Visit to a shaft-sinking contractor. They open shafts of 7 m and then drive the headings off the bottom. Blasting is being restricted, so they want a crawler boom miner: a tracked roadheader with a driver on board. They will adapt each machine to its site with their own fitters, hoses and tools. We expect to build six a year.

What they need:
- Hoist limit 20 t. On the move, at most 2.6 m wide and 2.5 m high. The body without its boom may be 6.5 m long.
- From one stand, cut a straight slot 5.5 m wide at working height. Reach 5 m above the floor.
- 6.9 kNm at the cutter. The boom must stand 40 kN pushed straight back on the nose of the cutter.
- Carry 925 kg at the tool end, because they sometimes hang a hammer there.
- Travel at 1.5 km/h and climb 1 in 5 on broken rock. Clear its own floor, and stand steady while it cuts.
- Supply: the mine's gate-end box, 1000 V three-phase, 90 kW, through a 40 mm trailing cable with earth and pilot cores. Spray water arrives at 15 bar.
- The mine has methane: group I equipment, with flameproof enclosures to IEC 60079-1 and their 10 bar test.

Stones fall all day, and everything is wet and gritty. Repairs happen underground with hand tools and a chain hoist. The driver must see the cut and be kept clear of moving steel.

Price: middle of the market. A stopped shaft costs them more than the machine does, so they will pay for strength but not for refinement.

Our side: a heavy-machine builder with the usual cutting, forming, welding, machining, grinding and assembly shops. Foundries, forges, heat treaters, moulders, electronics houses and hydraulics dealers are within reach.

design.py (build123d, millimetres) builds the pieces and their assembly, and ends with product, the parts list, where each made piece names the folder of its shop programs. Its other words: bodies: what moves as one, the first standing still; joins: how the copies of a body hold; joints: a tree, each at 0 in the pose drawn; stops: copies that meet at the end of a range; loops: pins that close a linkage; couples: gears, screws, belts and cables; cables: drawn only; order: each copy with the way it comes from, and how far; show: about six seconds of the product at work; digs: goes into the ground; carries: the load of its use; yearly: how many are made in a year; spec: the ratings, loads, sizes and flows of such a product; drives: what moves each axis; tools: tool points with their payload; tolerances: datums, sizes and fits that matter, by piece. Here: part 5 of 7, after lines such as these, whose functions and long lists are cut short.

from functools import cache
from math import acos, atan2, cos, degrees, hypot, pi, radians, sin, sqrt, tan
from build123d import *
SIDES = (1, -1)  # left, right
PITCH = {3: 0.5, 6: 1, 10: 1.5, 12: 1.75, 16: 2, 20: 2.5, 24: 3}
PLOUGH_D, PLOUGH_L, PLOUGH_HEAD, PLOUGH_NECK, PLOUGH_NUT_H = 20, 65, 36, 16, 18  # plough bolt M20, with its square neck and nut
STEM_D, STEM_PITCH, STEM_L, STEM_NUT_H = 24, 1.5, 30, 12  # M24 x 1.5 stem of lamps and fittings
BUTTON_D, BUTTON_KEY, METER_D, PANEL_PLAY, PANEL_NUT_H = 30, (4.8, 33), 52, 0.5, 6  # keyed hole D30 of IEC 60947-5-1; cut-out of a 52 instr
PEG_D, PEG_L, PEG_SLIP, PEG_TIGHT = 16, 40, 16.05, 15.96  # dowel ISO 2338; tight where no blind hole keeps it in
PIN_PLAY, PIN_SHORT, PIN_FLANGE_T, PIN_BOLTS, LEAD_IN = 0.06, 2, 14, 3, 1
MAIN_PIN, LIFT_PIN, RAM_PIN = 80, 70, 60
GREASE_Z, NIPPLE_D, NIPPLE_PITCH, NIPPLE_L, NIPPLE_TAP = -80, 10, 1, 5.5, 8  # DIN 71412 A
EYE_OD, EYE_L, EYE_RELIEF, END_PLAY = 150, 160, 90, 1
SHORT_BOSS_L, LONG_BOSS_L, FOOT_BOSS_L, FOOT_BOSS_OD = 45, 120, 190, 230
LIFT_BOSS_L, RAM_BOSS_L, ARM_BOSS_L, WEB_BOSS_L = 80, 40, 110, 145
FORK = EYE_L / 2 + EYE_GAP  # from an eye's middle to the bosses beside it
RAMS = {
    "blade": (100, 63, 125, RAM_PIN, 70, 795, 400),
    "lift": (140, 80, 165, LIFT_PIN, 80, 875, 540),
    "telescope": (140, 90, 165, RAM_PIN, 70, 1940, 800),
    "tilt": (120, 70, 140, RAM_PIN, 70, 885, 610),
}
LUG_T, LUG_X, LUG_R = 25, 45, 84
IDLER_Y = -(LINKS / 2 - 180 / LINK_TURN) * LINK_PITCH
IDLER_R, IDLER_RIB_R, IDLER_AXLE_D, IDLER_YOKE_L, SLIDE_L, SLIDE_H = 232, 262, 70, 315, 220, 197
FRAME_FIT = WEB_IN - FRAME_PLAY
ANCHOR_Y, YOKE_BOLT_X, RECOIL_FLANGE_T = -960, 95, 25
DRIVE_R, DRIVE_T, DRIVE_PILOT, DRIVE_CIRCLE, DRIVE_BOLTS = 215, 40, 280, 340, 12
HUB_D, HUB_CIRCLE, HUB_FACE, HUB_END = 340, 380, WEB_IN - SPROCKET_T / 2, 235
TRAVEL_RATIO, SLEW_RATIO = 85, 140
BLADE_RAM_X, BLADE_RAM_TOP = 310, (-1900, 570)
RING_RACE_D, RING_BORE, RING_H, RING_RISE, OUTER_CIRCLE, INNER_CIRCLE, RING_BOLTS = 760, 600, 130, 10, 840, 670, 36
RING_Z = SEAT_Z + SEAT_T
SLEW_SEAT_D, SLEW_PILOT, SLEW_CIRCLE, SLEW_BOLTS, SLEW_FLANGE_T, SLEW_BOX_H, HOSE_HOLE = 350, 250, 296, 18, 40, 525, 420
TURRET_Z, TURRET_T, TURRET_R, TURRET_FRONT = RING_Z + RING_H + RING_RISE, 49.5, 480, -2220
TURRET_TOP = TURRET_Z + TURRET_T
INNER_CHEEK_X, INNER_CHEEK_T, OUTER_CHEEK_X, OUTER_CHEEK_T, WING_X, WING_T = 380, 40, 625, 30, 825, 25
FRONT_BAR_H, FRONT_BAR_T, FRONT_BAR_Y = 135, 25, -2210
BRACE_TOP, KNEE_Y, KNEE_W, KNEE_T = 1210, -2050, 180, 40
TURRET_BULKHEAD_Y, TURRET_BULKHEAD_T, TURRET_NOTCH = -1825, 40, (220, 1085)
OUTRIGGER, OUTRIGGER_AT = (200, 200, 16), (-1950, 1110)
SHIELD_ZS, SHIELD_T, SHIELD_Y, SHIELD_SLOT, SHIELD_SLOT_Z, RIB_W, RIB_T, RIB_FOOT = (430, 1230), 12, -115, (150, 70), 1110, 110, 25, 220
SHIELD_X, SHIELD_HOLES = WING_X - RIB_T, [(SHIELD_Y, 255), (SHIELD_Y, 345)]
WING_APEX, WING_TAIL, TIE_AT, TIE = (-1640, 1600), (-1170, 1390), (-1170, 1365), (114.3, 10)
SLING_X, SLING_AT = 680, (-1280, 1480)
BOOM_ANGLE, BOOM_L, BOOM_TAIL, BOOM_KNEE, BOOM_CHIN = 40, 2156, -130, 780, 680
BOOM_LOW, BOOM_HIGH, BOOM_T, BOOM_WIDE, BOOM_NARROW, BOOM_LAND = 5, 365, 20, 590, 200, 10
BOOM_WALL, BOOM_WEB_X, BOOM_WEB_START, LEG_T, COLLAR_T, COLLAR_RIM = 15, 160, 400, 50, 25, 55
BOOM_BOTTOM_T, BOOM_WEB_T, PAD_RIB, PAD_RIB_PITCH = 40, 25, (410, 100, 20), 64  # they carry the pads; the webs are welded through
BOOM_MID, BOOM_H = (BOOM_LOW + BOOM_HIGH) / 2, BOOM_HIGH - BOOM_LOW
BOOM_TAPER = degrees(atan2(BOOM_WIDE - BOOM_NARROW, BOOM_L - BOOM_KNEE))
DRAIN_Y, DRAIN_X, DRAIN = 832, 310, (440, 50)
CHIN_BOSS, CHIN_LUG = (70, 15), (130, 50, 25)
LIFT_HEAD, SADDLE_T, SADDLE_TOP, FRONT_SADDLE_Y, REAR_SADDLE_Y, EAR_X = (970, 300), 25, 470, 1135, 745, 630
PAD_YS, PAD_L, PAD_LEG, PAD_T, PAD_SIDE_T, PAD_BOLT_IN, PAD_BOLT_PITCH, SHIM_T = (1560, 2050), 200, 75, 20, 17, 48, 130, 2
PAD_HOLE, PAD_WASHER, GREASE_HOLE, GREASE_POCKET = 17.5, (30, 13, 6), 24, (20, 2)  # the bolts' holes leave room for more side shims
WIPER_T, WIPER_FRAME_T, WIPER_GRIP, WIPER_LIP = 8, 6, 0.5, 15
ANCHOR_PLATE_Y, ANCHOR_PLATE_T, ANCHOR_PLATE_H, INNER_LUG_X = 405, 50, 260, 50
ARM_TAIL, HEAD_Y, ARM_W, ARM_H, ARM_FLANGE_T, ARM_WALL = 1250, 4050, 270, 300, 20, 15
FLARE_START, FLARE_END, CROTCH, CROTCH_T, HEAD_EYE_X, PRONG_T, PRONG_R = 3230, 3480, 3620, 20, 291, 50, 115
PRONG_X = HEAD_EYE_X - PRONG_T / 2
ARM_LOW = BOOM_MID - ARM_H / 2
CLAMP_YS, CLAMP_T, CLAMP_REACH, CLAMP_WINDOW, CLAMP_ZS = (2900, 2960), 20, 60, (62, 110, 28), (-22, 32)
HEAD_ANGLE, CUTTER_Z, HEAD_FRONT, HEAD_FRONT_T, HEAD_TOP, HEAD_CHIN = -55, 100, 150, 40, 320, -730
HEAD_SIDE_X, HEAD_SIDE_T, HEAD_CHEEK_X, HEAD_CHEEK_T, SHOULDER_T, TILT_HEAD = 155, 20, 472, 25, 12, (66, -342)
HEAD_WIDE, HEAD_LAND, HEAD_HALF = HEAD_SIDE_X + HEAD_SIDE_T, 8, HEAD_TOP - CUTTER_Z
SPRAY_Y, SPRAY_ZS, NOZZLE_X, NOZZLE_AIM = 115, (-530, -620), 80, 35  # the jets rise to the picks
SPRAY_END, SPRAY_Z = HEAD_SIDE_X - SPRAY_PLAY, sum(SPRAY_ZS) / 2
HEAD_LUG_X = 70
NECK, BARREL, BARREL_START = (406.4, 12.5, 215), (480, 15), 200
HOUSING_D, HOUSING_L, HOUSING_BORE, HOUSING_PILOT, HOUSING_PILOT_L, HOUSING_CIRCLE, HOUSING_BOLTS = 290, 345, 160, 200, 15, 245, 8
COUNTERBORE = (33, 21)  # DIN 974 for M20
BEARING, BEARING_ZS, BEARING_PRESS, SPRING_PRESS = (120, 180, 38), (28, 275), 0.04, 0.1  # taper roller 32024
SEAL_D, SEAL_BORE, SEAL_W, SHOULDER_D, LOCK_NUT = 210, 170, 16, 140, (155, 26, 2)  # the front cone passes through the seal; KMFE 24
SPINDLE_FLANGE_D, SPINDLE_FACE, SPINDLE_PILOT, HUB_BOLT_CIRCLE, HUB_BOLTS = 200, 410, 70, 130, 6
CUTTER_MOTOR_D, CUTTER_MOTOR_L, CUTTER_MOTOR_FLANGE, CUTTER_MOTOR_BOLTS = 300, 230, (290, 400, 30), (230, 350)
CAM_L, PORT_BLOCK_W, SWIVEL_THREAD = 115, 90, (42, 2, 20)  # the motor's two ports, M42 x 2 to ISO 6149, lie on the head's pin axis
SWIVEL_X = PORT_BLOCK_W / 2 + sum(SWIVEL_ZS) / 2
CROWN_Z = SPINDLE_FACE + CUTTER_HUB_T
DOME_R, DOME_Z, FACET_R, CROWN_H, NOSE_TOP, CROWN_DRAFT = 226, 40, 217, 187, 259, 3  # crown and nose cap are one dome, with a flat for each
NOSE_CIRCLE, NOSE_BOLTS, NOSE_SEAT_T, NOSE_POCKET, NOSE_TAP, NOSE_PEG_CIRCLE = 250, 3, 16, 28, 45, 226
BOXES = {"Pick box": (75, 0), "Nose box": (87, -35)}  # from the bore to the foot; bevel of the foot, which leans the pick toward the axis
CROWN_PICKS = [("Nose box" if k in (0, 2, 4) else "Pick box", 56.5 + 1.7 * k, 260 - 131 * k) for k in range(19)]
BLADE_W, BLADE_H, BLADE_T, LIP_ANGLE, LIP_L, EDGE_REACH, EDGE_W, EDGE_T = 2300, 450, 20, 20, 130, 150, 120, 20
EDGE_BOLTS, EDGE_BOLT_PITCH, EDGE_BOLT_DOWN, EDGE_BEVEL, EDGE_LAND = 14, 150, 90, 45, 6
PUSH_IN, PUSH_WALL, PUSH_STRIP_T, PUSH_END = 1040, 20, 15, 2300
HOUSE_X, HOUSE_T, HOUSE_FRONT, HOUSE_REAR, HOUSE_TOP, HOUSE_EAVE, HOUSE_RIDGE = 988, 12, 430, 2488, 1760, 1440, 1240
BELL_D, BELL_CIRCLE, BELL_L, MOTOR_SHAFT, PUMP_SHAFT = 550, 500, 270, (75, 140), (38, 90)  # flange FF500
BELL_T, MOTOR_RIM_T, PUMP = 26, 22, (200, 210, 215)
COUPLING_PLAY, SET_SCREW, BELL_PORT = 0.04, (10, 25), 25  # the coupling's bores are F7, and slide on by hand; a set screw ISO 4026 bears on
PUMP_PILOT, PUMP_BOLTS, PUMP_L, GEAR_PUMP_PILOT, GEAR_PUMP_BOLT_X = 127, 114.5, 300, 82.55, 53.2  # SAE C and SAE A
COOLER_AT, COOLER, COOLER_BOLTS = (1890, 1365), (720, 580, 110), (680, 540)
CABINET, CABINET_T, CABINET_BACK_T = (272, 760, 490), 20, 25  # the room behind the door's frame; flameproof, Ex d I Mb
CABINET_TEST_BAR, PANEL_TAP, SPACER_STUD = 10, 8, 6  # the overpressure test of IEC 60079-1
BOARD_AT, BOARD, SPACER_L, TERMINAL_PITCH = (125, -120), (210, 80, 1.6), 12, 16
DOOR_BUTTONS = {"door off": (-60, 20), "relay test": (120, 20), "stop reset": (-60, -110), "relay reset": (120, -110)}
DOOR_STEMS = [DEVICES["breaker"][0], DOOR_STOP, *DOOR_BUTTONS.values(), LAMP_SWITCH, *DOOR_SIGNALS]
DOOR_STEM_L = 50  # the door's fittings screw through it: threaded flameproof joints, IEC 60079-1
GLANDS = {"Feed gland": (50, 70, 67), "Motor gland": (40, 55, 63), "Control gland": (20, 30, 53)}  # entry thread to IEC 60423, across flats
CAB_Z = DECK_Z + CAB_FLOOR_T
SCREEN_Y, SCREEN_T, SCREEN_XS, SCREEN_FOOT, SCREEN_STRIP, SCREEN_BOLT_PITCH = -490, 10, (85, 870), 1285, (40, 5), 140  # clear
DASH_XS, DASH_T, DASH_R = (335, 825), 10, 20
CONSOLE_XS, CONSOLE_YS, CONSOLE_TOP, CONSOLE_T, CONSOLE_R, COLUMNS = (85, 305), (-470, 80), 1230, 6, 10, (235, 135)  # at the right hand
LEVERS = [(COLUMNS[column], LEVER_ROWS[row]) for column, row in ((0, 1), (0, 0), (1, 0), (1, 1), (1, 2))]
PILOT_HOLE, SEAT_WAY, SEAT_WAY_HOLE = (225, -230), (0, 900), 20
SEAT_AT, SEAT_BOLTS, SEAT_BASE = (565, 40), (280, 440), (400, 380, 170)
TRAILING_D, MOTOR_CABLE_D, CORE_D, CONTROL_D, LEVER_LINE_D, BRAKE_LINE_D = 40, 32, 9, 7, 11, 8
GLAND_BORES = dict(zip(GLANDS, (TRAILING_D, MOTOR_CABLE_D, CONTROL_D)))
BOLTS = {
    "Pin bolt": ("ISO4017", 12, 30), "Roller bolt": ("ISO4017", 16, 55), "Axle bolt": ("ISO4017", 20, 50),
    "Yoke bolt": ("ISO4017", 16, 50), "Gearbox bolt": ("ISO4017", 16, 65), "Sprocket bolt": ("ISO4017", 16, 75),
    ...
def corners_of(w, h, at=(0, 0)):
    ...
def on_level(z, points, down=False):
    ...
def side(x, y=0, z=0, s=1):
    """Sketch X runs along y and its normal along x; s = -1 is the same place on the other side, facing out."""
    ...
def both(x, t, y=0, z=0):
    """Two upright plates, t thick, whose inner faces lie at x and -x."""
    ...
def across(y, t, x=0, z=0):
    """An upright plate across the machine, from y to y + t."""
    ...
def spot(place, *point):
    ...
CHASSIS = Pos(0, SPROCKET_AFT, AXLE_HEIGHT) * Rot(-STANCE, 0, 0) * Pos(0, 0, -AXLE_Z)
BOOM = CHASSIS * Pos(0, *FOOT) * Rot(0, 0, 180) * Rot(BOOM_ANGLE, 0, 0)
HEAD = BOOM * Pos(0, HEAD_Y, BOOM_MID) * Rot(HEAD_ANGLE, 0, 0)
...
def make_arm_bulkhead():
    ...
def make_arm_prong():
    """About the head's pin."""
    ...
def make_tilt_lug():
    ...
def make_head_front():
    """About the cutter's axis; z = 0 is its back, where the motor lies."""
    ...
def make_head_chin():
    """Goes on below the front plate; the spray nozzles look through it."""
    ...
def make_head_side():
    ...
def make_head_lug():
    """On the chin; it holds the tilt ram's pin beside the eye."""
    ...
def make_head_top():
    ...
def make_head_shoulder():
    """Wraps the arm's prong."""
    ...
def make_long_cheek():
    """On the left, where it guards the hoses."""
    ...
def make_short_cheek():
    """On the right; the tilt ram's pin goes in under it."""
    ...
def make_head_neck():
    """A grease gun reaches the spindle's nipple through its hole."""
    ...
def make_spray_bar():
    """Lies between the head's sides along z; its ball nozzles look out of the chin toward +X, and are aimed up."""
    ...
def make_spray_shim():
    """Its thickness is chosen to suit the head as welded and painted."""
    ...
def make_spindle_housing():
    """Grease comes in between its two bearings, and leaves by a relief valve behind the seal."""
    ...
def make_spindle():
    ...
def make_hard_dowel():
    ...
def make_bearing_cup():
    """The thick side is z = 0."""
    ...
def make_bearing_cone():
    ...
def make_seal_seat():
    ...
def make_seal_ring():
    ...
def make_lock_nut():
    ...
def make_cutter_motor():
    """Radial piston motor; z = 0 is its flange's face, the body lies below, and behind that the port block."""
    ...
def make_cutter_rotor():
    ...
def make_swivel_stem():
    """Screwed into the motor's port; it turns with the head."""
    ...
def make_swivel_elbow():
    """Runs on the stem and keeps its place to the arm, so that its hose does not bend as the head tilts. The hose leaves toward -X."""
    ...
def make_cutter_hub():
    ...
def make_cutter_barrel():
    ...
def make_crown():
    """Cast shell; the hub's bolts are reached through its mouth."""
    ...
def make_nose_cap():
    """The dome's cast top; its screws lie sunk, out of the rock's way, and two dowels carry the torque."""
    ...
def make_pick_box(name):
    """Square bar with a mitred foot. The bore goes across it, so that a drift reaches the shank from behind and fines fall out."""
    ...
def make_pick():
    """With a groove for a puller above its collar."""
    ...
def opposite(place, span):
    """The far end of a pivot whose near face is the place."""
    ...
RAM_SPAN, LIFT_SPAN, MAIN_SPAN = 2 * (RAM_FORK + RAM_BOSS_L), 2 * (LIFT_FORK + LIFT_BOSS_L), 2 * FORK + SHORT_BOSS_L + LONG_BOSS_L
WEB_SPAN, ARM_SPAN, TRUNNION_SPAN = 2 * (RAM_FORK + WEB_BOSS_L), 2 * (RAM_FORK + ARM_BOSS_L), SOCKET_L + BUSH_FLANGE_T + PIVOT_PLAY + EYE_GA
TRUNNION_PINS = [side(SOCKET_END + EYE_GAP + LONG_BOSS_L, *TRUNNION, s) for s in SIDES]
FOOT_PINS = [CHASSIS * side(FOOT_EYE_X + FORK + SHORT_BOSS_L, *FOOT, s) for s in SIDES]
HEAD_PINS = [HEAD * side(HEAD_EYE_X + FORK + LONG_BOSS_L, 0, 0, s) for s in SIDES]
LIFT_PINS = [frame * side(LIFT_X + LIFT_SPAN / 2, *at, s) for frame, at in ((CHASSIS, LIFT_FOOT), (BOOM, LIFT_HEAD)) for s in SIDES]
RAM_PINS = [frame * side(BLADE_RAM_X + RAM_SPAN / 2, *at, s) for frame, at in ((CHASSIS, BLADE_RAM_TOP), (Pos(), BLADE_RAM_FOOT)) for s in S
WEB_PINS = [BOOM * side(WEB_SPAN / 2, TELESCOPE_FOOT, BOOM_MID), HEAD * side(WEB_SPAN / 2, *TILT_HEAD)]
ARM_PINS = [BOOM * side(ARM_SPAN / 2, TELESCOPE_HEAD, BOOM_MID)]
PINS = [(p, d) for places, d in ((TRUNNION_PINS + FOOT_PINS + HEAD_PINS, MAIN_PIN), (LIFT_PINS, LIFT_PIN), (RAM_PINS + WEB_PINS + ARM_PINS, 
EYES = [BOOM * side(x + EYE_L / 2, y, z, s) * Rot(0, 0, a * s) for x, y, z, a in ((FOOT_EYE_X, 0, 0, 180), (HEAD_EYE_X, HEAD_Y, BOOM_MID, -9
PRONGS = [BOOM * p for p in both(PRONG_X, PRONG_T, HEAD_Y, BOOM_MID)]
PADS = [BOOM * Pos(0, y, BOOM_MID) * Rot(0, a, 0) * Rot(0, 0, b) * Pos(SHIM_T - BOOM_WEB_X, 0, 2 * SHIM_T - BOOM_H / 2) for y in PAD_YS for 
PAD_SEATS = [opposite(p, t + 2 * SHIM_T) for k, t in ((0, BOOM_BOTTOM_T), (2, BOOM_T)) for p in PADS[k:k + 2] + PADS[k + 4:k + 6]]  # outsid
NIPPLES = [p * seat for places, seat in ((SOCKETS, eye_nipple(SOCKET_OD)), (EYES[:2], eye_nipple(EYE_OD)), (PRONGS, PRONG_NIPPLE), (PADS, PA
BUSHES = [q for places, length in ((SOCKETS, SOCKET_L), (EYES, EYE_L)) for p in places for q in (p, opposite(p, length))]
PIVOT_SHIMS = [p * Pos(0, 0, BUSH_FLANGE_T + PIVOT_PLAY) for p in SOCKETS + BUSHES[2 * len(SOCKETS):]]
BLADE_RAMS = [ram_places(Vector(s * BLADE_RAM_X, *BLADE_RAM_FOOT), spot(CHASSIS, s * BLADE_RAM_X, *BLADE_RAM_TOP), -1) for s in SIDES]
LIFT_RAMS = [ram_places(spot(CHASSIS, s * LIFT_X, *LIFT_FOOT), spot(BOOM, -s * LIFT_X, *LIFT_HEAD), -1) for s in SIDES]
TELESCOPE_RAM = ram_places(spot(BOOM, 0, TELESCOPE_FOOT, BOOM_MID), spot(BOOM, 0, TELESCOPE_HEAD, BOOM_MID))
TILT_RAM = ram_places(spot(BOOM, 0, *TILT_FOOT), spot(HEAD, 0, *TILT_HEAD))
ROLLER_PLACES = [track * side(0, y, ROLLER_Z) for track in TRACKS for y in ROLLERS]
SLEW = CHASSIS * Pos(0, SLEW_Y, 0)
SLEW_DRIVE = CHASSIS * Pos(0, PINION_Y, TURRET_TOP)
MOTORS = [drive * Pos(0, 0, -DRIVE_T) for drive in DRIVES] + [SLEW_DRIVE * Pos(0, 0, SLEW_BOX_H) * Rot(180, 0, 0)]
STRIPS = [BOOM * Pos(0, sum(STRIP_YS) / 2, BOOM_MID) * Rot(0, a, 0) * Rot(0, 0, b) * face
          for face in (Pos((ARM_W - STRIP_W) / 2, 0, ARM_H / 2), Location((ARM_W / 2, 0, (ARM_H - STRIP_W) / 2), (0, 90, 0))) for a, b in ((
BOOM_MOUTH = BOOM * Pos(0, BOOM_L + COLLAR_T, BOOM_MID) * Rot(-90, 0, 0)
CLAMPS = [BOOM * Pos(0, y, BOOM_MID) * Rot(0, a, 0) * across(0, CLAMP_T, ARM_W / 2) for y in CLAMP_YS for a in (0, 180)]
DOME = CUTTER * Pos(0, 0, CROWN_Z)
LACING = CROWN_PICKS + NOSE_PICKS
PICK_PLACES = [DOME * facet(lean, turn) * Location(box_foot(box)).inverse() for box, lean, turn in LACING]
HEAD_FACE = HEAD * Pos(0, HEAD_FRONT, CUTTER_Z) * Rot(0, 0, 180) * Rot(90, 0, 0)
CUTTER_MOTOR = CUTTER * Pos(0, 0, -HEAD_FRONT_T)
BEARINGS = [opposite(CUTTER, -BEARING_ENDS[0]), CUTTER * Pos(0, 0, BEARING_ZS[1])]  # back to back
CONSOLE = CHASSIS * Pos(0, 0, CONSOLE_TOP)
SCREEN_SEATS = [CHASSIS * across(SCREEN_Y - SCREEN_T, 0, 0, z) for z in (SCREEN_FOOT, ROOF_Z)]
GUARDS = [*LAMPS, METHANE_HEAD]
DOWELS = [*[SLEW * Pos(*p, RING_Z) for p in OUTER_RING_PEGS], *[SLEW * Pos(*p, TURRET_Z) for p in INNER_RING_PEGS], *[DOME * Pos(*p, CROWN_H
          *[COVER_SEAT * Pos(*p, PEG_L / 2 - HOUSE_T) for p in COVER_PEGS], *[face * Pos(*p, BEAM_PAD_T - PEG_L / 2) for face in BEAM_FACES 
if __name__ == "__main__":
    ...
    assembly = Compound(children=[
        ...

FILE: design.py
        *[CHASSIS * Pos(*p, CAB_Z) * make_post_foot() for p in POSTS],  # Post foot
        *bolts("Canopy bolt", CHASSIS, POST_HOLES, POST_Z),  # Canopy bolt
        CHASSIS * make_dash(),  # Dash-1
        *[CHASSIS * side(x) * make_dash_end() for x in (DASH_XS[1], DASH_XS[0] - DASH_T)],  # Dash end
        CHASSIS * across(SCREEN_Y - SCREEN_T, SCREEN_T) * make_screen(),  # Screen-1
        *[p * Pos(sum(DASH_XS) / 2, 0) * make_screen_strip() for p in SCREEN_SEATS],  # Screen strip
        *[b for p in SCREEN_SEATS for b in bolts("Screen bolt", p, [(x, 0) for x in SCREEN_BOLT_XS], SCREEN_STRIP[1])],  # Screen bolt
        CONSOLE * make_console(),  # Console-1
        *[CONSOLE * across(y, CONSOLE_T) * make_console_end() for y in (CONSOLE_YS[1], CONSOLE_YS[0] - CONSOLE_T)],  # Console end
        CHASSIS * side(CONSOLE_XS[1], *SEAT_WAY) * make_grommet(SEAT_WAY_HOLE, CONSOLE_T, CONTROL_D),  # Seat grommet-1
        *[CONSOLE * Pos(*p) * make_pilot_lever() for p in LEVERS[:3]],  # Pilot lever
        CONSOLE * Pos(*LEVERS[3]) * make_cutter_lever(),  # Cutter lever-1
        CONSOLE * Pos(*LEVERS[4]) * make_blade_lever(),  # Blade lever-1
        *[b for p in LEVERS for b in bolts("Lever screw", CONSOLE * Pos(*p), LEVER_HOLES, 10)],  # Lever screw
        CHASSIS * Pos(*SEAT_AT, CAB_Z) * make_seat(),  # Seat-1
        *bolts("Seat bolt", CHASSIS, SEAT_HOLES, CAB_Z + 8),  # Seat bolt

        Pos() * make_blade_face(),  # Blade face-1
        LIP * make_cutting_edge(),  # Cutting edge-1
        *[LIP * Pos(*p, EDGE_T) * make_plough_bolt() for p in EDGE_HOLES],  # Plough bolt
        *[opposite(LIP * Pos(*p), BLADE_T) * make_plough_nut() for p in EDGE_HOLES],  # Plough nut
        Pos() * make_blade_back(),  # Blade back-1
        *[Pos(s * BLADE_RAM_X, 0, 0) * p * make_blade_lug() for s in SIDES for p in both(LUG_X, LUG_T)[::s]],  # Blade lug
        *[p * make_push_arm_side() for x in (PUSH_IN, BLADE_W / 2 - PUSH_WALL) for p in both(x, PUSH_WALL)],  # Push arm side
        *[Pos(s * (PUSH_IN + BLADE_W / 2) / 2, 0, 0) * make_push_arm_top() for s in SIDES],  # Push arm top
        *[Pos(s * (PUSH_IN + BLADE_W / 2) / 2, 0, 0) * make_push_arm_bottom() for s in SIDES],  # Push arm bottom
        *[barrel * make_barrel("blade") for barrel, _ in BLADE_RAMS],  # Blade ram barrel
        *[rod * make_rod("blade") for _, rod in BLADE_RAMS],  # Blade ram rod

        SLEW * Pos(0, 0, RING_Z) * Rot(0, 0, 90) * make_outer_ring(),  # Outer ring-1
        SLEW * Pos(0, 0, RING_Z) * make_inner_ring(),  # Inner ring-1
        *bolts("Outer ring bolt", SLEW, OUTER_RING_HOLES, RING_Z + RING_H - COUNTERBORE[1]),  # Outer ring bolt
        *bolts("Inner ring bolt", SLEW, INNER_RING_HOLES, TURRET_TOP),  # Inner ring bolt
        SLEW * Pos(0, 0, TURRET_Z) * make_turret_deck(),  # Turret deck-1
        *[CHASSIS * p * make_inner_cheek() for p in both(INNER_CHEEK_X, INNER_CHEEK_T)],  # Inner cheek
        *[CHASSIS * p * make_outer_cheek() for p in both(OUTER_CHEEK_X, OUTER_CHEEK_T)],  # Outer cheek
        *[CHASSIS * p * make_turret_wing() for p in both(WING_X, WING_T)],  # Turret wing
        *[CHASSIS * side(INNER_CHEEK_X + INNER_CHEEK_T, *OUTRIGGER_AT, s) * make_outrigger() for s in SIDES],  # Outrigger
        CHASSIS * across(FRONT_BAR_Y, FRONT_BAR_T, 0, TURRET_TOP + FRONT_BAR_H / 2) * make_front_bar(),  # Front bar-1
        CHASSIS * across(TURRET_BULKHEAD_Y, TURRET_BULKHEAD_T) * make_turret_bulkhead(),  # Turret bulkhead-1
        *[CHASSIS * Pos(0, KNEE_Y, TURRET_TOP) * Rot(0, 0, a) * across(-KNEE_T / 2, KNEE_T, -INNER_CHEEK_X) * make_turret_knee() for a in (180, 0)],  # Turret knee
        CHASSIS * side(-WING_X, *TIE_AT) * make_tie_tube(),  # Tie tube-1
        *[CHASSIS * p * make_sling_eye() for p in both(SLING_X, WING_T)],  # Sling eye
        SLEW_DRIVE * Pos(0, 0, -TURRET_T) * make_gearbox_seat(),  # Gearbox seat-1
        SLEW_DRIVE * make_slew_gearbox(),  # Slew gearbox-1
        SLEW_DRIVE * Rot(0, 0, 90) * make_slew_output(),  # Slew gearbox output-1
        MOTORS[2] * make_slew_sun(),  # Slew gearbox sun-1
        *bolts("Slew bolt", SLEW_DRIVE, SLEW_HOLES, SLEW_FLANGE_T),  # Slew bolt
        *[SLEW_DRIVE * Pos(*p) * make_hard_dowel() for p in SLEW_PEGS],  # Slew dowel
        BOOM * across(SHIELD_Y - SHIELD_T / 2, SHIELD_T) * make_rock_shield(),  # Rock shield-1
        *[BOOM * p * make_shield_rib() for p in both(SHIELD_X, RIB_T)[::-1]],  # Shield rib
        *[b for s in SIDES for y, z in SHIELD_HOLES for b in bolts("Shield bolt", opposite(BOOM * side(SHIELD_X, y, z, -s), 0), [(0, 0)])],  # Shield bolt
        *[barrel * make_barrel("lift") for barrel, _ in LIFT_RAMS],  # Lift ram barrel
        *[rod * make_rod("lift") for _, rod in LIFT_RAMS],  # Lift ram rod

        BOOM * Pos(0, 0, BOOM_LOW - BOOM_BOTTOM_T) * make_boom_bottom(),  # Boom bottom-1
        BOOM * Pos(0, DRAIN_Y, BOOM_LOW - BOOM_BOTTOM_T - CHIN_BOSS[1]) * make_chin_boss(),  # Chin boss-1
        BOOM * Pos(0, BOOM_CHIN, BOOM_LOW - BOOM_BOTTOM_T) * make_chin_lug(),  # Chin lug-1
        BOOM * Pos(0, 0, BOOM_HIGH) * make_boom_top(),  # Boom top-1
        *[BOOM * across(PAD_YS[0] + (s * PAD_RIB_PITCH - PAD_RIB[2]) / 2, PAD_RIB[2], 0, BOOM_HIGH + BOOM_T) * make_pad_rib() for s in SIDES],  # Pad rib
        *[BOOM * Pos(s * BOOM_WIDE, BOOM_KNEE, BOOM_MID) * Rot(0, 0, s * BOOM_TAPER) * side(-BOOM_WALL, BOOM_SIDE_L / 2 + 5, 0, s) * make_boom_side() for s in SIDES],  # Boom side
        *[BOOM * p * make_boom_web() for p in both(BOOM_WEB_X, BOOM_WEB_T)],  # Boom web
        *[BOOM * p * make_boom_leg() for p in both(BOOM_WIDE - LEG_T, LEG_T)],  # Boom leg
        *[BOOM * across(BOOM_CHIN + BOOM_LAND, BOOM_T, s * (BOOM_WIDE - LEG_T - BOOM_BULKHEAD_W / 2), BOOM_MID) * make_boom_bulkhead() for s in SIDES],  # Boom bulkhead
        BOOM * across(BOOM_L, COLLAR_T, 0, BOOM_MID) * make_boom_collar(),  # Boom collar-1
        BOOM_MOUTH * make_wiper(),  # Wiper-1
        BOOM_MOUTH * Pos(0, 0, WIPER_T) * make_wiper_frame(),  # Wiper frame-1
        *bolts("Wiper bolt", BOOM_MOUTH, WIPER_HOLES, WIPER_T + WIPER_FRAME_T),  # Wiper bolt
        BOOM * across(FRONT_SADDLE_Y, SADDLE_T) * make_front_saddle(),  # Front saddle-1
        BOOM * across(REAR_SADDLE_Y, SADDLE_T) * make_rear_saddle(),  # Rear saddle-1
        BOOM * Pos(0, (FRONT_SADDLE_Y + SADDLE_T + REAR_SADDLE_Y) / 2, SADDLE_TOP) * make_saddle_cap(),  # Saddle cap-1
        *[p * Pos(0, 0, -HOUSE_T) * make_lamp_plate() for p in GUARDS[2:]],  # Lamp plate
        *[BOOM * p * make_outer_ear() for p in both(WING_X, WING_T)],  # Outer ear
        *[BOOM * p * make_inner_ear() for p in both(EAR_X, WING_T)],  # Inner ear
        BOOM * across(ANCHOR_PLATE_Y, ANCHOR_PLATE_T, 0, BOOM_HIGH - ANCHOR_PLATE_H / 2) * make_anchor_plate(),  # Anchor plate-1
        *[BOOM * p * make_boom_lug() for p in both(INNER_LUG_X, LUG_T)],  # Boom lug
        *[p * Pos(0, 0, -2 * SHIM_T) * make_pad_shim() for p in PADS],  # Pad shim
        *[p * make_corner_shim() for p in PADS],  # Corner shim
        *[p * make_slide_pad() for p in PADS],  # Slide pad
        *[p * Pos(*at) * make_pad_washer() for p in PAD_SEATS for at in PAD_SCREWS],  # Pad washer
        *[b for p in PAD_SEATS[:4] for b in bolts("Long pad screw", p, PAD_SCREWS, PAD_WASHER[2])],  # Long pad screw
        *[b for p in PAD_SEATS[4:] for b in bolts("Pad screw", p, PAD_SCREWS, PAD_WASHER[2])],  # Pad screw
        TELESCOPE_RAM[0] * make_barrel("telescope"),  # Telescope ram barrel-1
        TELESCOPE_RAM[1] * make_rod("telescope"),  # Telescope ram rod-1

        BOOM * Pos(0, 0, ARM_LOW) * make_arm_bottom(),  # Arm bottom-1
        BOOM * Pos(0, 0, ARM_LOW + ARM_H - ARM_FLANGE_T) * make_arm_top(),  # Arm top-1
        *[BOOM * p * make_arm_side() for p in both(ARM_W / 2 - ARM_WALL, ARM_WALL, 0, BOOM_MID)],  # Arm side
        *[BOOM * Pos(s * PRONG_X, FLARE_END, BOOM_MID) * Rot(0, 0, -s * FLARE_ANGLE) * side(-ARM_WALL, -FLARE_L / 2 - 1, 0, s) * make_arm_flare() for s in SIDES],  # Arm flare
        BOOM * across(CROTCH - CROTCH_T, CROTCH_T, 0, BOOM_MID) * make_arm_bulkhead(),  # Arm bulkhead-1
        *[p * make_wear_strip() for p in STRIPS],  # Wear strip
        *[p * make_arm_prong() for p in PRONGS],  # Arm prong
        *[BOOM * p * make_arm_lug() for p in both(INNER_LUG_X, LUG_T, 0, BOOM_MID)],  # Arm lug
        *[BOOM * p * make_tilt_lug() for p in both(LUG_X, LUG_T)],  # Tilt lug
        *[p * make_hose_clamp() for p in CLAMPS],  # Hose clamp
        *[p * Pos(CLAMP_REACH, 0, 0) * Rot(0, 0, a) * make_clamp_insert() for p, a in zip(CLAMPS, (0, 180) * 2)],  # Clamp insert
        TILT_RAM[0] * make_barrel("tilt"),  # Tilt ram barrel-1
        TILT_RAM[1] * make_rod("tilt"),  # Tilt ram rod-1

        HEAD_FACE * make_head_front(),  # Head front-1
        HEAD_FACE * make_head_chin(),  # Head chin-1
        *[HEAD * p * make_head_side() for p in both(HEAD_SIDE_X, HEAD_SIDE_T)],  # Head side
        *[HEAD * p * make_head_lug() for p in both(HEAD_LUG_X, LUG_T)],  # Head lug
        HEAD * Pos(0, 10, HEAD_TOP - SHOULDER_T - 2) * make_head_top(),  # Head top-1
        *[HEAD * Pos(s * (HEAD_CHEEK_X + HEAD_WIDE) / 2, 0, 0) * make_head_shoulder() for s in SIDES],  # Head shoulder
        HEAD * side(HEAD_CHEEK_X) * make_short_cheek(),  # Short cheek-1
        HEAD * side(-HEAD_CHEEK_X - HEAD_CHEEK_T) * make_long_cheek(),  # Long cheek-1
        CUTTER * make_head_neck(),  # Head neck-1
        HEAD * side(0, SPRAY_Y, SPRAY_Z) * make_spray_bar(),  # Spray bar-1
        *[HEAD * side(SPRAY_END, SPRAY_Y, SPRAY_Z, s) * make_spray_shim() for s in SIDES],  # Spray shim
        *[b for s in SIDES for b in bolts("Spray bolt", HEAD * side(HEAD_WIDE, SPRAY_Y, 0, s), [(0, s * z) for z in SPRAY_ZS])],  # Spray bolt
        CUTTER * make_spindle_housing(),  # Spindle housing-1
        CUTTER * HOUSING_VENT * make_grease_relief(),  # Grease relief-1
        *bolts("Housing screw", opposite(CUTTER, HEAD_FRONT_T - COUNTERBORE[1]), HOUSING_HOLES),  # Housing screw
        *[p * make_bearing_cup() for p in BEARINGS],  # Bearing cup
        *[p * make_bearing_cone() for p in BEARINGS],  # Bearing cone
        CUTTER * Pos(0, 0, HOUSING_L - SEAL_W) * make_seal_seat(),  # Seal seat-1
        CUTTER * Pos(0, 0, HOUSING_L + 0.05) * make_seal_ring(),  # Seal ring-1
        CUTTER * make_spindle(),  # Spindle-1
        CUTTER * Pos(0, 0, BEARING_ZS[0] - LOCK_NUT[1]) * make_lock_nut(),  # Lock nut-1
        CUTTER_MOTOR * make_cutter_motor(),  # Cutter motor-1
        CUTTER_MOTOR * make_cutter_rotor(),  # Cutter motor rotor-1
        *bolts("Cutter motor screw", opposite(CUTTER_MOTOR, CUTTER_MOTOR_FLANGE[2]), CUTTER_MOTOR_HOLES),  # Cutter motor screw
        *[CUTTER_MOTOR * p * make_swivel_stem() for p in SWIVEL_SEATS],  # Swivel stem
        *[BOOM * side(SWIVEL_X, HEAD_Y, BOOM_MID, s) * make_swivel_elbow() for s in SIDES],  # Swivel elbow
        *[CUTTER * Pos(*p, SPINDLE_FACE) * make_hard_dowel() for p in DOWEL_HOLES],  # Hub dowel
        CUTTER * Pos(0, 0, SPINDLE_FACE) * make_cutter_hub(),  # Cutter hub-1
        *bolts("Hub bolt", CUTTER, CUTTER_HUB_HOLES, CROWN_Z),  # Hub bolt
        CUTTER * Pos(0, 0, BARREL_START) * make_cutter_barrel(),  # Cutter barrel-1
        DOME * make_crown(),  # Crown-1
        DOME * make_nose_cap(),  # Nose cap-1
        *bolts("Nose screw", DOME, NOSE_HOLES, CROWN_H + NOSE_SEAT_T),  # Nose screw
        *[p * make_pick_box(box) for p, (box, _, _) in zip(PICK_PLACES, LACING) if box == "Pick box"],  # Pick box
        *[p * make_pick_box(box) for p, (box, _, _) in zip(PICK_PLACES, LACING) if box == "Nose box"],  # Nose box
        *[p * make_pick() for p in PICK_PLACES],  # Pick

        *[p * make_boss(MAIN_PIN, LONG_BOSS_L) for p in TRUNNION_PINS + HEAD_PINS],  # Long boss
        *[p * make_boss(MAIN_PIN, SHORT_BOSS_L) for p in FOOT_PINS + [opposite(p, MAIN_SPAN) for p in HEAD_PINS]],  # Short boss
        *[opposite(p, SHORT_BOSS_L + 2 * FORK + FOOT_BOSS_L) * make_boss(MAIN_PIN, FOOT_BOSS_L, FOOT_BOSS_OD) for p in FOOT_PINS],  # Foot boss

        *[q * make_boss(LIFT_PIN, LIFT_BOSS_L) for p in LIFT_PINS for q in (p, opposite(p, LIFT_SPAN))],  # Lift boss
        *[q * make_boss(RAM_PIN, RAM_BOSS_L) for p in RAM_PINS for q in (p, opposite(p, RAM_SPAN))],  # Ram boss
        *[q * make_boss(RAM_PIN, WEB_BOSS_L) for p in WEB_PINS for q in (p, opposite(p, WEB_SPAN))],  # Web boss
        *[q * make_boss(RAM_PIN, ARM_BOSS_L) for p in ARM_PINS for q in (p, opposite(p, ARM_SPAN))],  # Arm boss
        *[p * make_eye(EYE_OD, EYE_L) for p in EYES],  # Eye boss
        *[p * make_pivot_bush() for p in BUSHES],  # Pivot bush
        *[p * make_pivot_shim() for p in PIVOT_SHIMS],  # Pivot shim
        *[p * make_grease_nipple() for p in NIPPLES],  # Grease nipple
        *[p * Pos(0, 0, -PEG_L / 2) * make_dowel() for p in DOWELS],  # Dowel
        *[p * make_pin(MAIN_PIN, TRUNNION_SPAN) for p in TRUNNION_PINS],  # Trunnion pin
        *[p * make_pin(MAIN_PIN, MAIN_SPAN) for p in FOOT_PINS + HEAD_PINS],  # Main pin
        *[p * make_pin(LIFT_PIN, LIFT_SPAN) for p in LIFT_PINS],  # Lift pin
        *[p * make_pin(RAM_PIN, RAM_SPAN) for p in RAM_PINS],  # Ram pin
        *[p * make_pin(RAM_PIN, WEB_SPAN) for p in WEB_PINS],  # Web pin
        *[p * make_pin(RAM_PIN, ARM_SPAN) for p in ARM_PINS],  # Arm pin
        *[b for p, d in PINS for b in bolts("Pin bolt", p, pin_holes(d), PIN_FLANGE_T)],  # Pin bolt
    ])


# ---------------------------------------------------------------- The product

def run(name, count, k=1):
    """The k-th run of count copies of a piece."""
    return [f"{name}-{n}" for n in range((k - 1) * count + 1, k * count + 1)]


def named(*names):
    return [f"{name}-1" for name in names]


def pin(name, n):
    """A pin and its bolts."""
    first = {"Trunnion pin": 0, "Main pin": 2, "Lift pin": 6, "Ram pin": 10, "Web pin": 15, "Arm pin": 17}[name]
    return [f"{name}-{n}", *run("Pin bolt", PIN_BOLTS, first + n)]


def made(material, finish, *names):
    return {name: {"folder": name.lower().replace(" ", "_"), "material": material, "finish": finish} for name in names}


def bought(what, finish, kg, threads=(), **more):
    return {"bought": what, "finish": finish, "grams": round(1000 * kg, 1), **({"threads": list(threads)} if threads else {}), **more}


def female(d, depth, places, pitch=None):
    return [{"male": False, "d": d, "pitch": pitch or PITCH[d], "from": list(p.position), "to": list(spot(p, 0, 0, -depth))} for p in places]


def male(d, pitch, length):
    return [{"male": True, "d": d, "pitch": pitch, "from": [0, 0, 0], "to": [0, 0, -length]}]


WHITE, DARK, BLACK, STEEL, EARTH = "white paint", "#241c38 paint", "black paint", "steel", "#8f8a7c paint"
BOLT_FINISH = {**dict.fromkeys(("Pin bolt", "Spray bolt", "Nose screw"), "blackened steel"), **dict.fromkeys(("Pad screw", "Long pad screw", "Wiper bolt", "Door bolt", "Cooler bolt", "Hood bolt", "Hatch screw", "Shield bolt"), WHITE)}
S355 = "structural steel S355"
STEM, BUTTON_STEM, METER_STEM = [male(d, STEM_PITCH, STEM_L) for d in (STEM_D, BUTTON_D, METER_D)]
DOOR_STEM, DOOR_METER_STEM = [male(d, STEM_PITCH, DOOR_STEM_L) for d in (BUTTON_D, METER_D)]
ROLLER, CARRIER, IDLER = "track roller, single flange, 171 pitch, sealed", "carrier roller, 171 pitch, sealed", "track idler with slide blocks and yoke"
TRAVEL_BOX = f"planetary travel gearbox {TRAVEL_RATIO}:1, 18 kNm, with disc brake and face seals"
SLEW_BOX = f"planetary slew gearbox {SLEW_RATIO}:1, 30 kNm, with disc brake and case-hardened pinion shaft"
PISTON_MOTOR, CUTTER_DRIVE = "plug-in axial piston motor 45 cc, 400 bar, with counterbalance and brake shuttle valve", "radial piston motor 1600 cc, 350 bar, hollow rotor NF E 22-141 90 x 34 x 2.5"
PUMP_MOTOR, MAIN_PUMP = "flameproof three-phase mining motor Ex d I Mb, IEC 280 M B35, 1000 V 90 kW, 1480 rpm, with thermistors and flameproof terminal box", "variable axial piston pump 100 cc, load-sensing, 350 bar, SAE C"
RING, TAPER, SEAL = "ball slewing ring 1000, hardened outer teeth module 16, with lip seals", "taper roller bearing 32024 X", f"metal face seal {SEAL_BORE} x {SEAL_D}"
HINGE, SWIVEL = "weld-on lift-off hinge 30 x 120, with stop heel", "live hydraulic swivel, 90 degrees, DN25, 420 bar, M42 x 2"

pieces = {
    **made(S355, WHITE, "Inner web", "Drive plate", "Drive flange", "Outer web", "Roller rail", "Track frame top", "Track frame floor", "Track bulkhead", "Idler guide", "Trunnion socket",
           "Frame rail", "Belly plate", "Frame bulkhead", "Frame lug", "Ring seat", "Slew stop", "Cross beam", "Beam flange", "Beam pad", "Cab floor",
           "House floor", "Side wall", "Right wall", "Front wall", "Rear wall", "Stop plate", "Valve deck", "Motor deck", "Ledge", "Hood", "Hood eye", "Hood lid", "Hatch", "Lamp guard", "Plenum bar", "Plenum side",
           "Cabinet door", "Door frame", "Handle", "Service cover", "Tank baffle", "Manhole ring", "Manhole cover",
           "Cabinet shell", "Cabinet back", "Cabinet end", "Cabinet front", "Tank shell", "Tank side", "Tank front", "Tank rear", "Tank lid", "Tank foot", "Suction pad", "Motor packing",
           "Canopy hoop", "Canopy post", "Canopy tube", "Front tube", "Grab post", "Canopy roof", "Post foot", "Dash", "Dash end", "Screen strip", "Console", "Console end",
           "Blade face", "Blade back", "Blade lug", "Push arm side", "Push arm top", "Push arm bottom",
           "Turret deck", "Gearbox seat", "Inner cheek", "Outer cheek", "Turret wing", "Outrigger", "Front bar", "Tie tube", "Sling eye", "Turret bulkhead", "Turret knee", "Rock shield", "Shield rib",
           "Boom bottom", "Boom top", "Pad rib", "Boom side", "Boom web", "Boom leg", "Boom bulkhead", "Boom collar", "Front saddle", "Rear saddle", "Saddle cap", "Lamp plate",
           "Outer ear", "Inner ear", "Anchor plate", "Boom lug", "Chin boss", "Chin lug", "Wiper frame",
           "Arm bottom", "Arm top", "Arm side", "Arm flare", "Arm bulkhead", "Arm prong", "Arm lug", "Tilt lug", "Hose clamp",
           "Head front", "Head chin", "Head side", "Head lug", "Head top", "Head shoulder", "Short cheek", "Long cheek", "Head neck", "Spindle housing",
           "Long boss", "Short boss", "Foot boss", "Lift boss", "Ram boss", "Web boss", "Arm boss", "Eye boss"),
    **made(S355, DARK, "Cutter hub", "Cutter barrel"),
    **made("alloy steel 42CrMo4", DARK, *BOXES),
    **made("galvanised steel DX51D", "zinc steel", "Pad shim", "Corner shim", "Axle shim", "Spray shim"),
    **made(S355, STEEL, "Pivot shim"),
    **made("cast steel", DARK, "Crown", "Nose cap"),
    **made("wear steel 450 HB", WHITE, "Cutting edge"),
    **made("wear steel 450 HB", STEEL, "Wear strip"),
    **made("PC", "clear", "Screen"),
    **made("rubber NBR", "black rubber", "Wiper", "Manhole gasket"),
    **made("steel C45", EARTH, "Sprocket"),
    **made("alloy steel 42CrMo4", STEEL, "Spindle"),
    **made("alloy steel 42CrMo4", WHITE, "Trunnion pin", "Main pin", "Lift pin", "Ram pin", "Web pin", "Arm pin"),
    **made("phosphor bronze", "bronze", "Pivot bush", "Slide pad"),
    **made("FR4", "green plastic", "Interlock board"),
    **{name: {"bought": f"{standard} M{d}x{length}", "finish": BOLT_FINISH.get(name, "zinc steel")} for name, (standard, d, length) in BOLTS.items()},
    "Dowel": {"bought": f"ISO2338 {PEG_D}x{PEG_L}", "finish": STEEL},
    "Plough bolt": bought(f"plough bolt M{PLOUGH_D} x {PLOUGH_L}, class 10.9, countersunk with square neck", WHITE, 0.19,
                          [{"male": True, "d": PLOUGH_D, "pitch": PITCH[PLOUGH_D], "from": [0, 0, -EDGE_T], "to": [0, 0, -PLOUGH_L]}]),
    "Plough nut": {"bought": f"ISO4032 M{PLOUGH_D}", "finish": "zinc steel"},
    "Pad washer": bought("thick washer DIN 7349 13", WHITE, 0.027),
    "Track": bought("crawler track chain, 37 links of 171 pitch, with 450 triple-grouser shoes", EARTH, 820),
    "Roller axle": bought(ROLLER, WHITE, 11),
    "Roller shell": bought(ROLLER, EARTH, 20),
    "Carrier axle": bought(CARRIER, WHITE, 4, female(20, 32, [*on_level(FRAME_FIT, [(0, 0)]), *on_level(-FRAME_FIT, [(0, 0)], True)])),
    "Carrier shell": bought(CARRIER, EARTH, 11),
    "Idler yoke": bought(IDLER, WHITE, 45, female(16, 32, [Location((IDLER_YOKE_L, 0, s * YOKE_BOLT_X), (0, 90, 0)) for s in SIDES])),
    "Idler wheel": bought(IDLER, BLACK, 115),
    "Recoil unit": bought("track recoil unit with grease cylinder, preloaded to 130 kN", BLACK, 85,
                          female(20, 32, [Location((s * FRAME_FIT, 0, ANCHOR_Y - IDLER_Y - IDLER_YOKE_L), (0, 90 * s, 0)) for s in SIDES])),
    "Travel gearbox spindle": bought(TRAVEL_BOX, WHITE, 85, female(16, 30, on_level(0, DRIVE_HOLES, True)) + female(16, 26, on_level(-DRIVE_T, MOTOR_HOLES, True))),
    "Travel gearbox hub": bought(TRAVEL_BOX, WHITE, 90, female(16, 30, on_level(HUB_FACE, HUB_HOLES))),
    "Travel gearbox sun": bought(TRAVEL_BOX, STEEL, 3),
    "Piston motor": bought(PISTON_MOTOR, BLACK, 18),
    "Piston motor shaft": bought(PISTON_MOTOR, STEEL, 5),
    "Outer ring": bought(RING, BLACK, 255),
    "Inner ring": bought(RING, BLACK, 165, female(20, 38, on_level(RING_H + RING_RISE, INNER_RING_HOLES))),
    "Slew gearbox": bought(SLEW_BOX, WHITE, 210, female(16, 26, on_level(SLEW_BOX_H, MOTOR_HOLES))),
    "Slew gearbox output": bought(SLEW_BOX, STEEL, 92),
    "Slew gearbox sun": bought(SLEW_BOX, STEEL, 3),
    "Grease nipple": bought("grease nipple DIN 71412 A M10 x 1", "zinc steel", 0.006, male(NIPPLE_D, NIPPLE_PITCH, NIPPLE_L)),
    "Grease relief": bought("grease relief fitting M10 x 1, 0.3 bar", "zinc steel", 0.007, male(NIPPLE_D, NIPPLE_PITCH, NIPPLE_L)),
    **{f"{ram.title()} ram {part}": bought(f"hydraulic cylinder {RAMS[ram][0]}/{RAMS[ram][1]} x {RAMS[ram][6]}, 280 bar, with greased eyes and counterbalance valve", finish, kg)
       for ram, weights in (("blade", (31, 22)), ("lift", (55, 37)), ("telescope", (66, 95)), ("tilt", (39, 29)))
       for part, finish, kg in zip(("barrel", "rod"), (WHITE, "chrome"), weights)},
    "Cutter motor": bought(CUTTER_DRIVE, BLACK, 85, female(SWIVEL_THREAD[0], SWIVEL_THREAD[2] + 4, SWIVEL_SEATS, SWIVEL_THREAD[1])),
    "Swivel stem": bought(SWIVEL, "zinc steel", 0.8, male(*SWIVEL_THREAD)),
    "Swivel elbow": bought(SWIVEL, "zinc steel", 0.9),
    "Cutter motor rotor": bought(CUTTER_DRIVE, STEEL, 28),
    "Bearing cup": bought(TAPER, STEEL, 1.1),
    "Bearing cone": bought(TAPER, STEEL, 2.1),
    "Seal seat": bought(SEAL, STEEL, 0.9),
    "Seal ring": bought(SEAL, STEEL, 0.9),
    "Lock nut": bought("bearing lock nut KMFE 24, M120 x 2, with locking screw", STEEL, 1.3, female(BEARING[0], LOCK_NUT[1], [Pos(0, 0, LOCK_NUT[1])], LOCK_NUT[2])),
    **{name: bought("hardened dowel pin ISO 8734 20 m6 x 50", STEEL, 0.12) for name in ("Hub dowel", "Slew dowel")},
    "Pick": bought("round-shank carbide pick, shank 25, with spring sleeve and puller groove", DARK, 0.6),
    "Spray bar": bought("water spray manifold with two ball nozzles, 15 bar", "brass", 12, female(16, 26, SPRAY_THREADS)),
    "Electric motor": bought(PUMP_MOTOR, "#46607a paint", 570, [t for name, place in MOTOR_WAYS.items() for t in female(GLANDS[name][0], CABINET_T + 4, [place], STEM_PITCH)]),
    "Electric motor rotor": bought(PUMP_MOTOR, STEEL, 200),
    "Motor key": bought("parallel key DIN 6885 A 20x12x80", STEEL, 0.14),
    "Pump key": bought("parallel key DIN 6885 A 10x8x56", STEEL, 0.03),
    "Coupling": bought("keyed jaw coupling size 90, bores 75 and 38 F7, tapped for set screws", STEEL, 16, female(SET_SCREW[0], SET_SCREW[1], [p * Pos(0, 0, SET_SCREW[1]) for p in SET_SCREWS])),
    "Set screw": {"bought": "ISO4026 M{}x{}".format(*SET_SCREW), "finish": "blackened steel"},  # fitted with thread locker
    "Bell housing": bought("bell housing FF500 to SAE C, with inspection port", "aluminium", 20, female(12, 25, on_level(BELL_L, PUMP_HOLES)) + female(16, BELL_T, on_level(BELL_T, BELL_HOLES))),
    "Piston pump": bought(MAIN_PUMP, BLACK, 50, female(10, 16, on_level(PUMP_L, GEAR_PUMP_HOLES))),
    "Piston pump rotor": bought(MAIN_PUMP, STEEL, 12),
    "Gear pump": bought("gear pump 22 cc, SAE A", "aluminium", 4, female(STEM_D, STEM_L + 2, [GEAR_PUMP_OUTLET], STEM_PITCH)),
    "Relief valve": bought("relief and anti-cavitation valve block, 40 l/min, set to 160 bar, M24 x 1.5", "aluminium", 0.9, STEM),
    "Oil cooler": bought("air blast oil cooler 30 kW with hydraulic fan", BLACK, 70, female(12, 24, on_level(0, corners_of(*COOLER_BOLTS)))),
    "Return filter": bought("tank-top return filter, 10 micron, 250 l/min", BLACK, 6),
    "Suction valve": bought("flanged suction ball valve DN60 with O-ring and side port", BLACK, 1.8),
    "Water valve": bought("ball valve with quick coupling for water, M24 x 1.5", "brass", 0.6, STEM),
    "Drain valve": bought("ball valve with cap, M24 x 1.5, with bonded seal", "brass", 0.6, STEM),
    "Sight glass": bought("oil sight glass M24 x 1.5, with bonded seal", "brass", 0.2, STEM),
    "Drain manifold": bought("leak-oil manifold with six ports and dip tube, M24 x 1.5", "aluminium", 1.2, STEM),
    "Breather": bought("filler breather M24 x 1.5", BLACK, 0.4, STEM),
    "Oil switch": bought("oil level and temperature switch 24 V, Ex d I Mb with potted lead, with bonded seal", "brass", 0.5, STEM),
    "Valve bank": bought("pilot-operated valve bank, 8 sections, 150 l/min, with relief valves, pilot oil supply and pilot shut-off solenoid 24 V 20 W, encapsulated Ex mb I Mb", BLACK, 85),
    "Pilot lever": bought("hydraulic pilot joystick valve, two axes, spring-centred", "black rubber", 2),
    "Cutter lever": bought("hydraulic pilot lever valve, one axis, with electromagnetic detent 24 V 6 W at full forward, encapsulated Ex mb I Mb", "black rubber", 1.8),
    "Blade lever": bought("hydraulic pilot lever valve, one axis, spring-centred, with neutral lock", "black rubber", 1.6),
    "Pressure gauge": bought("panel pressure gauge 52, 400 bar", BLACK, 0.3, METER_STEM),
    "Seat": bought("suspension seat with head rest, belt and seat switch 24 V 6 A, Ex d I Mb with potted lead", "#1c1c38 plastic", 38),
    "Cable gland": bought("trailing cable gland with strain clamp, 42 mm", "brass", 3),
    **{f"{name} grommet": bought(f"rubber grommet for {what}", "black rubber", kg, material="rubber EPDM")
       for name, what, kg in (("Seat", "a cable of 7", 0.005), ("Edge", "a hole of 130", 0.08))},
    **{name: bought(f"flameproof barrier cable gland Ex d I Mb, M{thread} x {STEM_PITCH}, for a cable of {GLAND_BORES[name]}", "brass", kg, male(thread, STEM_PITCH, CABINET_T))
       for (name, (thread, _, _)), kg in zip(GLANDS.items(), (1.1, 0.65, 0.2))},
    "Clamp insert": bought("slit rubber insert for hoses of 45 and 20", "black rubber", 0.13, material="rubber NBR"),
    "Door gasket": bought("O-ring 765 x 4, NBR 70", "black rubber", 0.04, material="rubber NBR"),
    "Hinge knuckle": bought(HINGE, WHITE, 0.47, material="mild steel S235"),
    "Hinge leaf": bought(HINGE, WHITE, 0.44, material="mild steel S235"),
    "Earth block": bought("earth terminal block, six ways", "brass", 0.6),
    "Earth lug": bought("crimped ring lug M6, 16 mm2", "copper", 0.006),
    "Earth washer": bought("serrated lock washer DIN 6798 A 6.4", "zinc steel", 0.0004),
    "Breaker": bought("moulded-case circuit breaker 1000 V 100 A, with shunt trip 24 V and auxiliary contact", "grey plastic", 3),
    "Contactor": bought("vacuum contactor 1000 V 160 A, coil 24 V 12 W, with mirror contact", "grey plastic", 5),
    "Protection relay": bought("overload, thermistor and earth-leakage relay 1000 V 65 A, supply 24 V 5 W, with latching trip contacts", "grey plastic", 1.5),
    "Core balance": bought("core-balance current transformer, window 50, 100 mA", "black plastic", 0.7),
    "Pilot diode": bought("pilot-core end-of-line diode unit for a gate-end box", "grey plastic", 0.1),
    "Safety relay": bought("two-channel emergency stop relay 24 V 3 W, PL e, with monitored reset and two safety contacts 6 A", "yellow plastic", 0.4),
    "Tilt switch": bought("damped pendulum tilt switch 24 V 6 A, opens at 8 degrees of roll or 20 of pitch", "grey plastic", 0.3),
    "Control supply": bought("control power supply 1000 V to 24 V 10 A, fused", "aluminium", 4),
    "Methane monitor": bought("methane monitor 24 V 5 W, fused, with intrinsically safe head circuit [Ex ia Ma] I and two trip contacts 6 A", "grey plastic", 0.4),
    "Methane head": bought("infrared methane sensor head Ex ia I Ma, 12 V 1.2 W, 0 to 5 %, with sintered filter", "stainless steel", 0.7, STEM),
    "Isolator handle": bought("door-coupling breaker handle with door interlock, flameproof Ex d I Mb, M30 x 1.5", "red paint", 0.9, DOOR_STEM),
    "Stop button": bought("latching emergency stop button D30, two contacts 24 V 6 A, Ex d I Mb with potted lead", "red plastic", 0.2, BUTTON_STEM),
    "Push button": bought("push button D30, 24 V 6 A, Ex d I Mb with potted lead", "grey plastic", 0.15, BUTTON_STEM),
    "Door stop button": bought("latching emergency stop button, flameproof Ex d I Mb, M30 x 1.5, two contacts 24 V 6 A", "red paint", 0.35, DOOR_STEM),
    "Door push button": bought("push button, flameproof Ex d I Mb, M30 x 1.5, 24 V 6 A", "grey paint", 0.3, DOOR_STEM),
    "Lamp switch": bought("rotary selector switch, flameproof Ex d I Mb, M30 x 1.5, two maintained positions, 24 V 6 A", "grey paint", 0.3, DOOR_STEM),
    "Signal lamp": bought("LED signal lamp, flameproof Ex d I Mb, M30 x 1.5, 24 V 0.5 W", "#2a3448 paint", 0.25, DOOR_STEM),
    "Button nut": bought("mounting nut M30 x 1.5", "zinc steel", 0.025, female(BUTTON_D, PANEL_NUT_H, [Pos(0, 0, PANEL_NUT_H)], STEM_PITCH)),
    "Meter": bought("panel meter, flameproof Ex d I Mb with cemented window, M52 x 1.5, 24 V, for motor current and hours", BLACK, 0.6, DOOR_METER_STEM),
    "Meter nut": bought("knurled mounting ring M52 x 1.5", "aluminium", 0.014, female(METER_D, PANEL_NUT_H, [Pos(0, 0, PANEL_NUT_H)], STEM_PITCH)),
    "Lamp": bought("LED work lamp 24 V 20 W, Ex d I Mb with potted leads", BLACK, 2.2, STEM),
    "Lamp nut": bought("thin lock nut M24 x 1.5", "zinc steel", 0.06, female(STEM_D, STEM_NUT_H, [Pos(0, 0, STEM_NUT_H)], STEM_PITCH)),
    "Horn": bought("horn 24 V 20 W, Ex d I Mb with potted lead", BLACK, 1.8, STEM),
    "Spacer": bought("hexagon spacer M3 x 12, male and female", "brass", 0.003, male(3, PITCH[3], SPACER_STUD) + female(3, 7, [Pos(0, 0, SPACER_L)])),
}
pieces["Spindle"]["threads"] = [{"male": True, "d": BEARING[0], "pitch": LOCK_NUT[2], "from": [0, 0, 0], "to": [0, 0, BEARING_ZS[0]]}]

HANDS = {1: "left", 2: "right"}
PICKS, ON_CROWN = len(LACING), len(CROWN_PICKS)
PICK_BOXES = [f"{box}-{[b for b, _, _ in LACING[:k]].count(box) + 1}" for k, (box, _, _) in enumerate(LACING)]
DOOR_FITTINGS = [*named("Isolator handle", "Door stop button", "Lamp switch"), *run("Door push button", len(DOOR_BUTTONS)), *run("Signal lamp", 2), *run("Meter", 2)]
DOOR_NUTS, DOOR_BOLTS = run("Button nut", len(DOOR_STEMS)) + run("Meter nut", 2), run("Door bolt", len(DOOR_HOLES))
EARTH_BOND = ("Earth washer", "Earth lug", "Earth screw")
bodies = {
    "chassis": named("Belly plate"),
    **{f"{hand} sprocket": [f"Sprocket-{i}", f"Travel gearbox hub-{i}", *run("Sprocket bolt", DRIVE_BOLTS, i)] for i, hand in HANDS.items()},
    **{f"{hand} travel rotor": [f"Piston motor shaft-{i}", f"Travel gearbox sun-{i}"] for i, hand in HANDS.items()},
    **{f"{hand} idler": [f"Idler wheel-{i}"] for i, hand in HANDS.items()},
    **{f"{hand} carrier": [f"Carrier shell-{i}"] for i, hand in HANDS.items()},
    **{f"roller {n}": [f"Roller shell-{n}"] for n in range(1, len(ROLLER_PLACES) + 1)},
    "pump shaft": named("Electric motor rotor", "Motor key", "Coupling", "Pump key", "Piston pump rotor") + run("Set screw", 2),
    "door": [*named("Cabinet door", "Door gasket", "Handle", *EARTH_BOND), *run("Hinge leaf", 2), *DOOR_FITTINGS, *DOOR_NUTS],
    **{bolt.lower(): [bolt] for bolt in DOOR_BOLTS},
    "blade": [*named("Blade face", "Cutting edge", "Blade back"), *run("Plough bolt", EDGE_BOLTS), *run("Plough nut", EDGE_BOLTS), *run("Blade lug", 4), *run("Push arm side", 4), *run("Push arm top", 2), *run("Push arm bottom", 2),
              *run("Long boss", 2), *run("Pivot shim", 2), *run("Ram boss", 4, 2), *pin("Trunnion pin", 1), *pin("Trunnion pin", 2), *pin("Ram pin", 3), *pin("Ram pin", 4)],
    "turret": [*named("Turret deck", "Gearbox seat", "Inner ring", "Front bar", "Turret bulkhead", "Tie tube", "Rock shield", "Slew gearbox"), *run("Shield bolt", 4), *run("Sling eye", 2), *run("Dowel", 2, 2),
               *run("Inner ring bolt", RING_BOLTS), *run("Slew bolt", SLEW_BOLTS), *run("Slew dowel", 2), "Piston motor-3", *run("Motor bolt", 2, 3),
               *[c for name in ("Inner cheek", "Outer cheek", "Turret wing", "Outrigger", "Turret knee", "Shield rib", "Foot boss", "Short boss") for c in run(name, 2)], *run("Lift boss", 4),
               *run("Pivot shim", 6)[2:], *pin("Main pin", 1), *pin("Main pin", 2), *pin("Lift pin", 1), *pin("Lift pin", 2)],
    "pinion": named("Slew gearbox output"),
    "slew rotor": ["Piston motor shaft-3", "Slew gearbox sun-1"],
    "boom": [*named("Boom bottom", "Boom top", "Boom collar", "Front saddle", "Rear saddle", "Saddle cap", "Anchor plate", "Chin boss", "Chin lug", "Wiper", "Wiper frame", "Methane head"),
             "Lamp plate-3", "Lamp guard-5", "Lamp nut-5",
             *run("Grease nipple", 2, 2), *run("Grease nipple", len(NIPPLES))[-len(PADS) - 1:-1], *run("Wiper bolt", len(WIPER_HOLES)), *run("Corner shim", 8), *run("Pad washer", 16),
             *[c for name in ("Boom side", "Boom web", "Boom leg", "Boom bulkhead", "Pad rib", "Lamp plate", "Outer ear", "Inner ear", "Boom lug", "Eye boss", "Web boss") for c in run(name, 2)],
             *[c for name in ("Lamp guard", "Lamp", "Lamp nut") for c in run(name, 2, 2)],
             *run("Slide pad", 8), *run("Pad shim", 8), *run("Pad screw", 8), *run("Long pad screw", 8), *run("Pivot bush", 4, 2), *run("Lift boss", 4, 2), *pin("Lift pin", 3), *pin("Lift pin", 4), *pin("Web pin", 1)],
    "arm": [*named("Arm bottom", "Arm top", "Arm bulkhead"), *[c for name in ("Arm side", "Arm flare", "Arm prong", "Arm lug", "Tilt lug", "Arm boss") for c in run(name, 2)],
            *run("Hose clamp", 4), *run("Clamp insert", 4), *run("Wear strip", 8), *run("Swivel elbow", 2),  # the elbows lie on the head's axis, and their hoses keep them to the arm
            *run("Eye boss", 2, 2), *run("Grease nipple", 2, 3), *run("Pivot bush", 4, 3), *run("Ram boss", 2, 5), *pin("Ram pin", 5), *pin("Arm pin", 1)],
    "head": [*named("Head front", "Head chin", "Head top", "Short cheek", "Long cheek", "Head neck", "Spray bar", "Spindle housing", "Grease relief", "Seal seat", "Cutter motor"), f"Grease nipple-{len(NIPPLES)}",
             *[c for name in ("Head side", "Head lug", "Head shoulder", "Bearing cup", "Spray shim", "Swivel stem") for c in run(name, 2)],
             *run("Spray bolt", 4), *run("Housing screw", HOUSING_BOLTS), *run("Cutter motor screw", 4), *run("Long boss", 2, 2), *run("Short boss", 2, 2), *run("Web boss", 2, 2),
             *run("Pivot shim", 10)[6:], *pin("Main pin", 3), *pin("Main pin", 4), *pin("Web pin", 2)],
    "cutter": [*named("Spindle", "Seal ring", "Lock nut", "Cutter motor rotor", "Cutter hub", "Cutter barrel", "Crown", "Nose cap"), *run("Bearing cone", 2),
               *run("Hub bolt", HUB_BOLTS), *run("Hub dowel", len(DOWEL_HOLES)), *run("Nose screw", NOSE_BOLTS), *run("Dowel", 2, 3), *PICK_BOXES, *run("Pick", PICKS)],
    **{f"{hand} {ram} {part}": [f"{ram.title()} ram {part}-{i}"] for i, hand in HANDS.items() for ram in ("blade", "lift") for part in ("barrel", "rod")},
    **{f"{ram} {part}": named(f"{ram.title()} ram {part}") for ram in ("telescope", "tilt") for part in ("barrel", "rod")},
}


def welds(first, *others):
    """Fillet and butt welds, laid by MAG."""
    return [[first, other, "weld"] for other in others]


def in_pairs(kind, *lists):
    return [[a, b, kind] for firsts, seconds in lists for a, b in zip(firsts, seconds)]


def alternating(outer, inner, k=1):
    return [f"{name}-{n}" for n in (2 * k - 1, 2 * k) for name in (outer, inner)]


joins = [
    *[w for i in HANDS for web, n in ((f"Inner web-{i}", (2, 3)[i - 1]), (f"Outer web-{i}", (1, 4)[i - 1]))
      for w in welds(web, f"Roller rail-{n}", f"Idler guide-{n}", f"Track frame top-{i}", f"Track frame floor-{i}", f"Trunnion socket-{i}", *run("Track bulkhead", 2, i))],
    *[w for i in HANDS for w in welds(f"Frame rail-{i}", *named("Belly plate", "Ring seat", "Slew stop", "Cab floor", "House floor", "Valve deck", "Motor deck"), *run("Frame bulkhead", 2), *run("Cross beam", 2))],
    *[w for i in HANDS for w in welds(f"Drive plate-{i}", f"Inner web-{i}", *run("Drive flange", 2, i)) + welds(f"Inner web-{i}", *run("Beam pad", 2, i))
      + welds(f"Track bulkhead-{2 * i}", f"Track frame top-{i}", f"Track frame floor-{i}", f"Drive flange-{2 * i}")
      + welds(f"Drive flange-{2 * i - 1}", f"Track frame top-{i}") + welds(f"Drive flange-{2 * i}", *run("Roller rail", 2, i))],
    *welds("Ring seat-1", "Slew stop-1"),
    *welds("Turret deck-1", "Gearbox seat-1", "Turret bulkhead-1", *run("Turret knee", 2)),
    *welds("Frame bulkhead-1", *run("Frame lug", 2)),
    *in_pairs("weld", (run("Beam flange", 4), run("Cross beam", 2) * 2), (run("Ram boss", 4), alternating("Frame rail", "Frame lug"))),
    *[w for i, wall in enumerate(named("Side wall", "Right wall"), 1) for w in welds(wall, *named("House floor", "Front wall", "Rear wall", "Motor deck"), f"Lamp guard-{i}", *run("Ledge", 2, i))],
    *welds("Side wall-1", "Door frame-1", *run("Hinge knuckle", 2), *run("Plenum bar", 2), *run("Plenum side", 2)),
    *[w for bar in run("Plenum bar", 2) for w in welds(bar, *run("Plenum side", 2))],
    *welds("Cabinet door-1", *run("Hinge leaf", 2)),
    *in_pairs("weld", (run("Handle", 5), named("Cabinet door", "Service cover", "Service cover") + run("Hood lid", 2))),
    *welds("Hood-1", *run("Hood eye", 4)),
    *welds("Rear wall-1", "Stop plate-1"),
    *welds("Front wall-1", *named("House floor", "Cab floor")),
    # The cabinet's seams are unbroken fillets, inside and outside, and are tried with water at the test pressure
    *[w for shell in run("Cabinet shell", 2) for w in welds(shell, *named("Cabinet back", "Door frame", "Cabinet end", "Cabinet front"))],
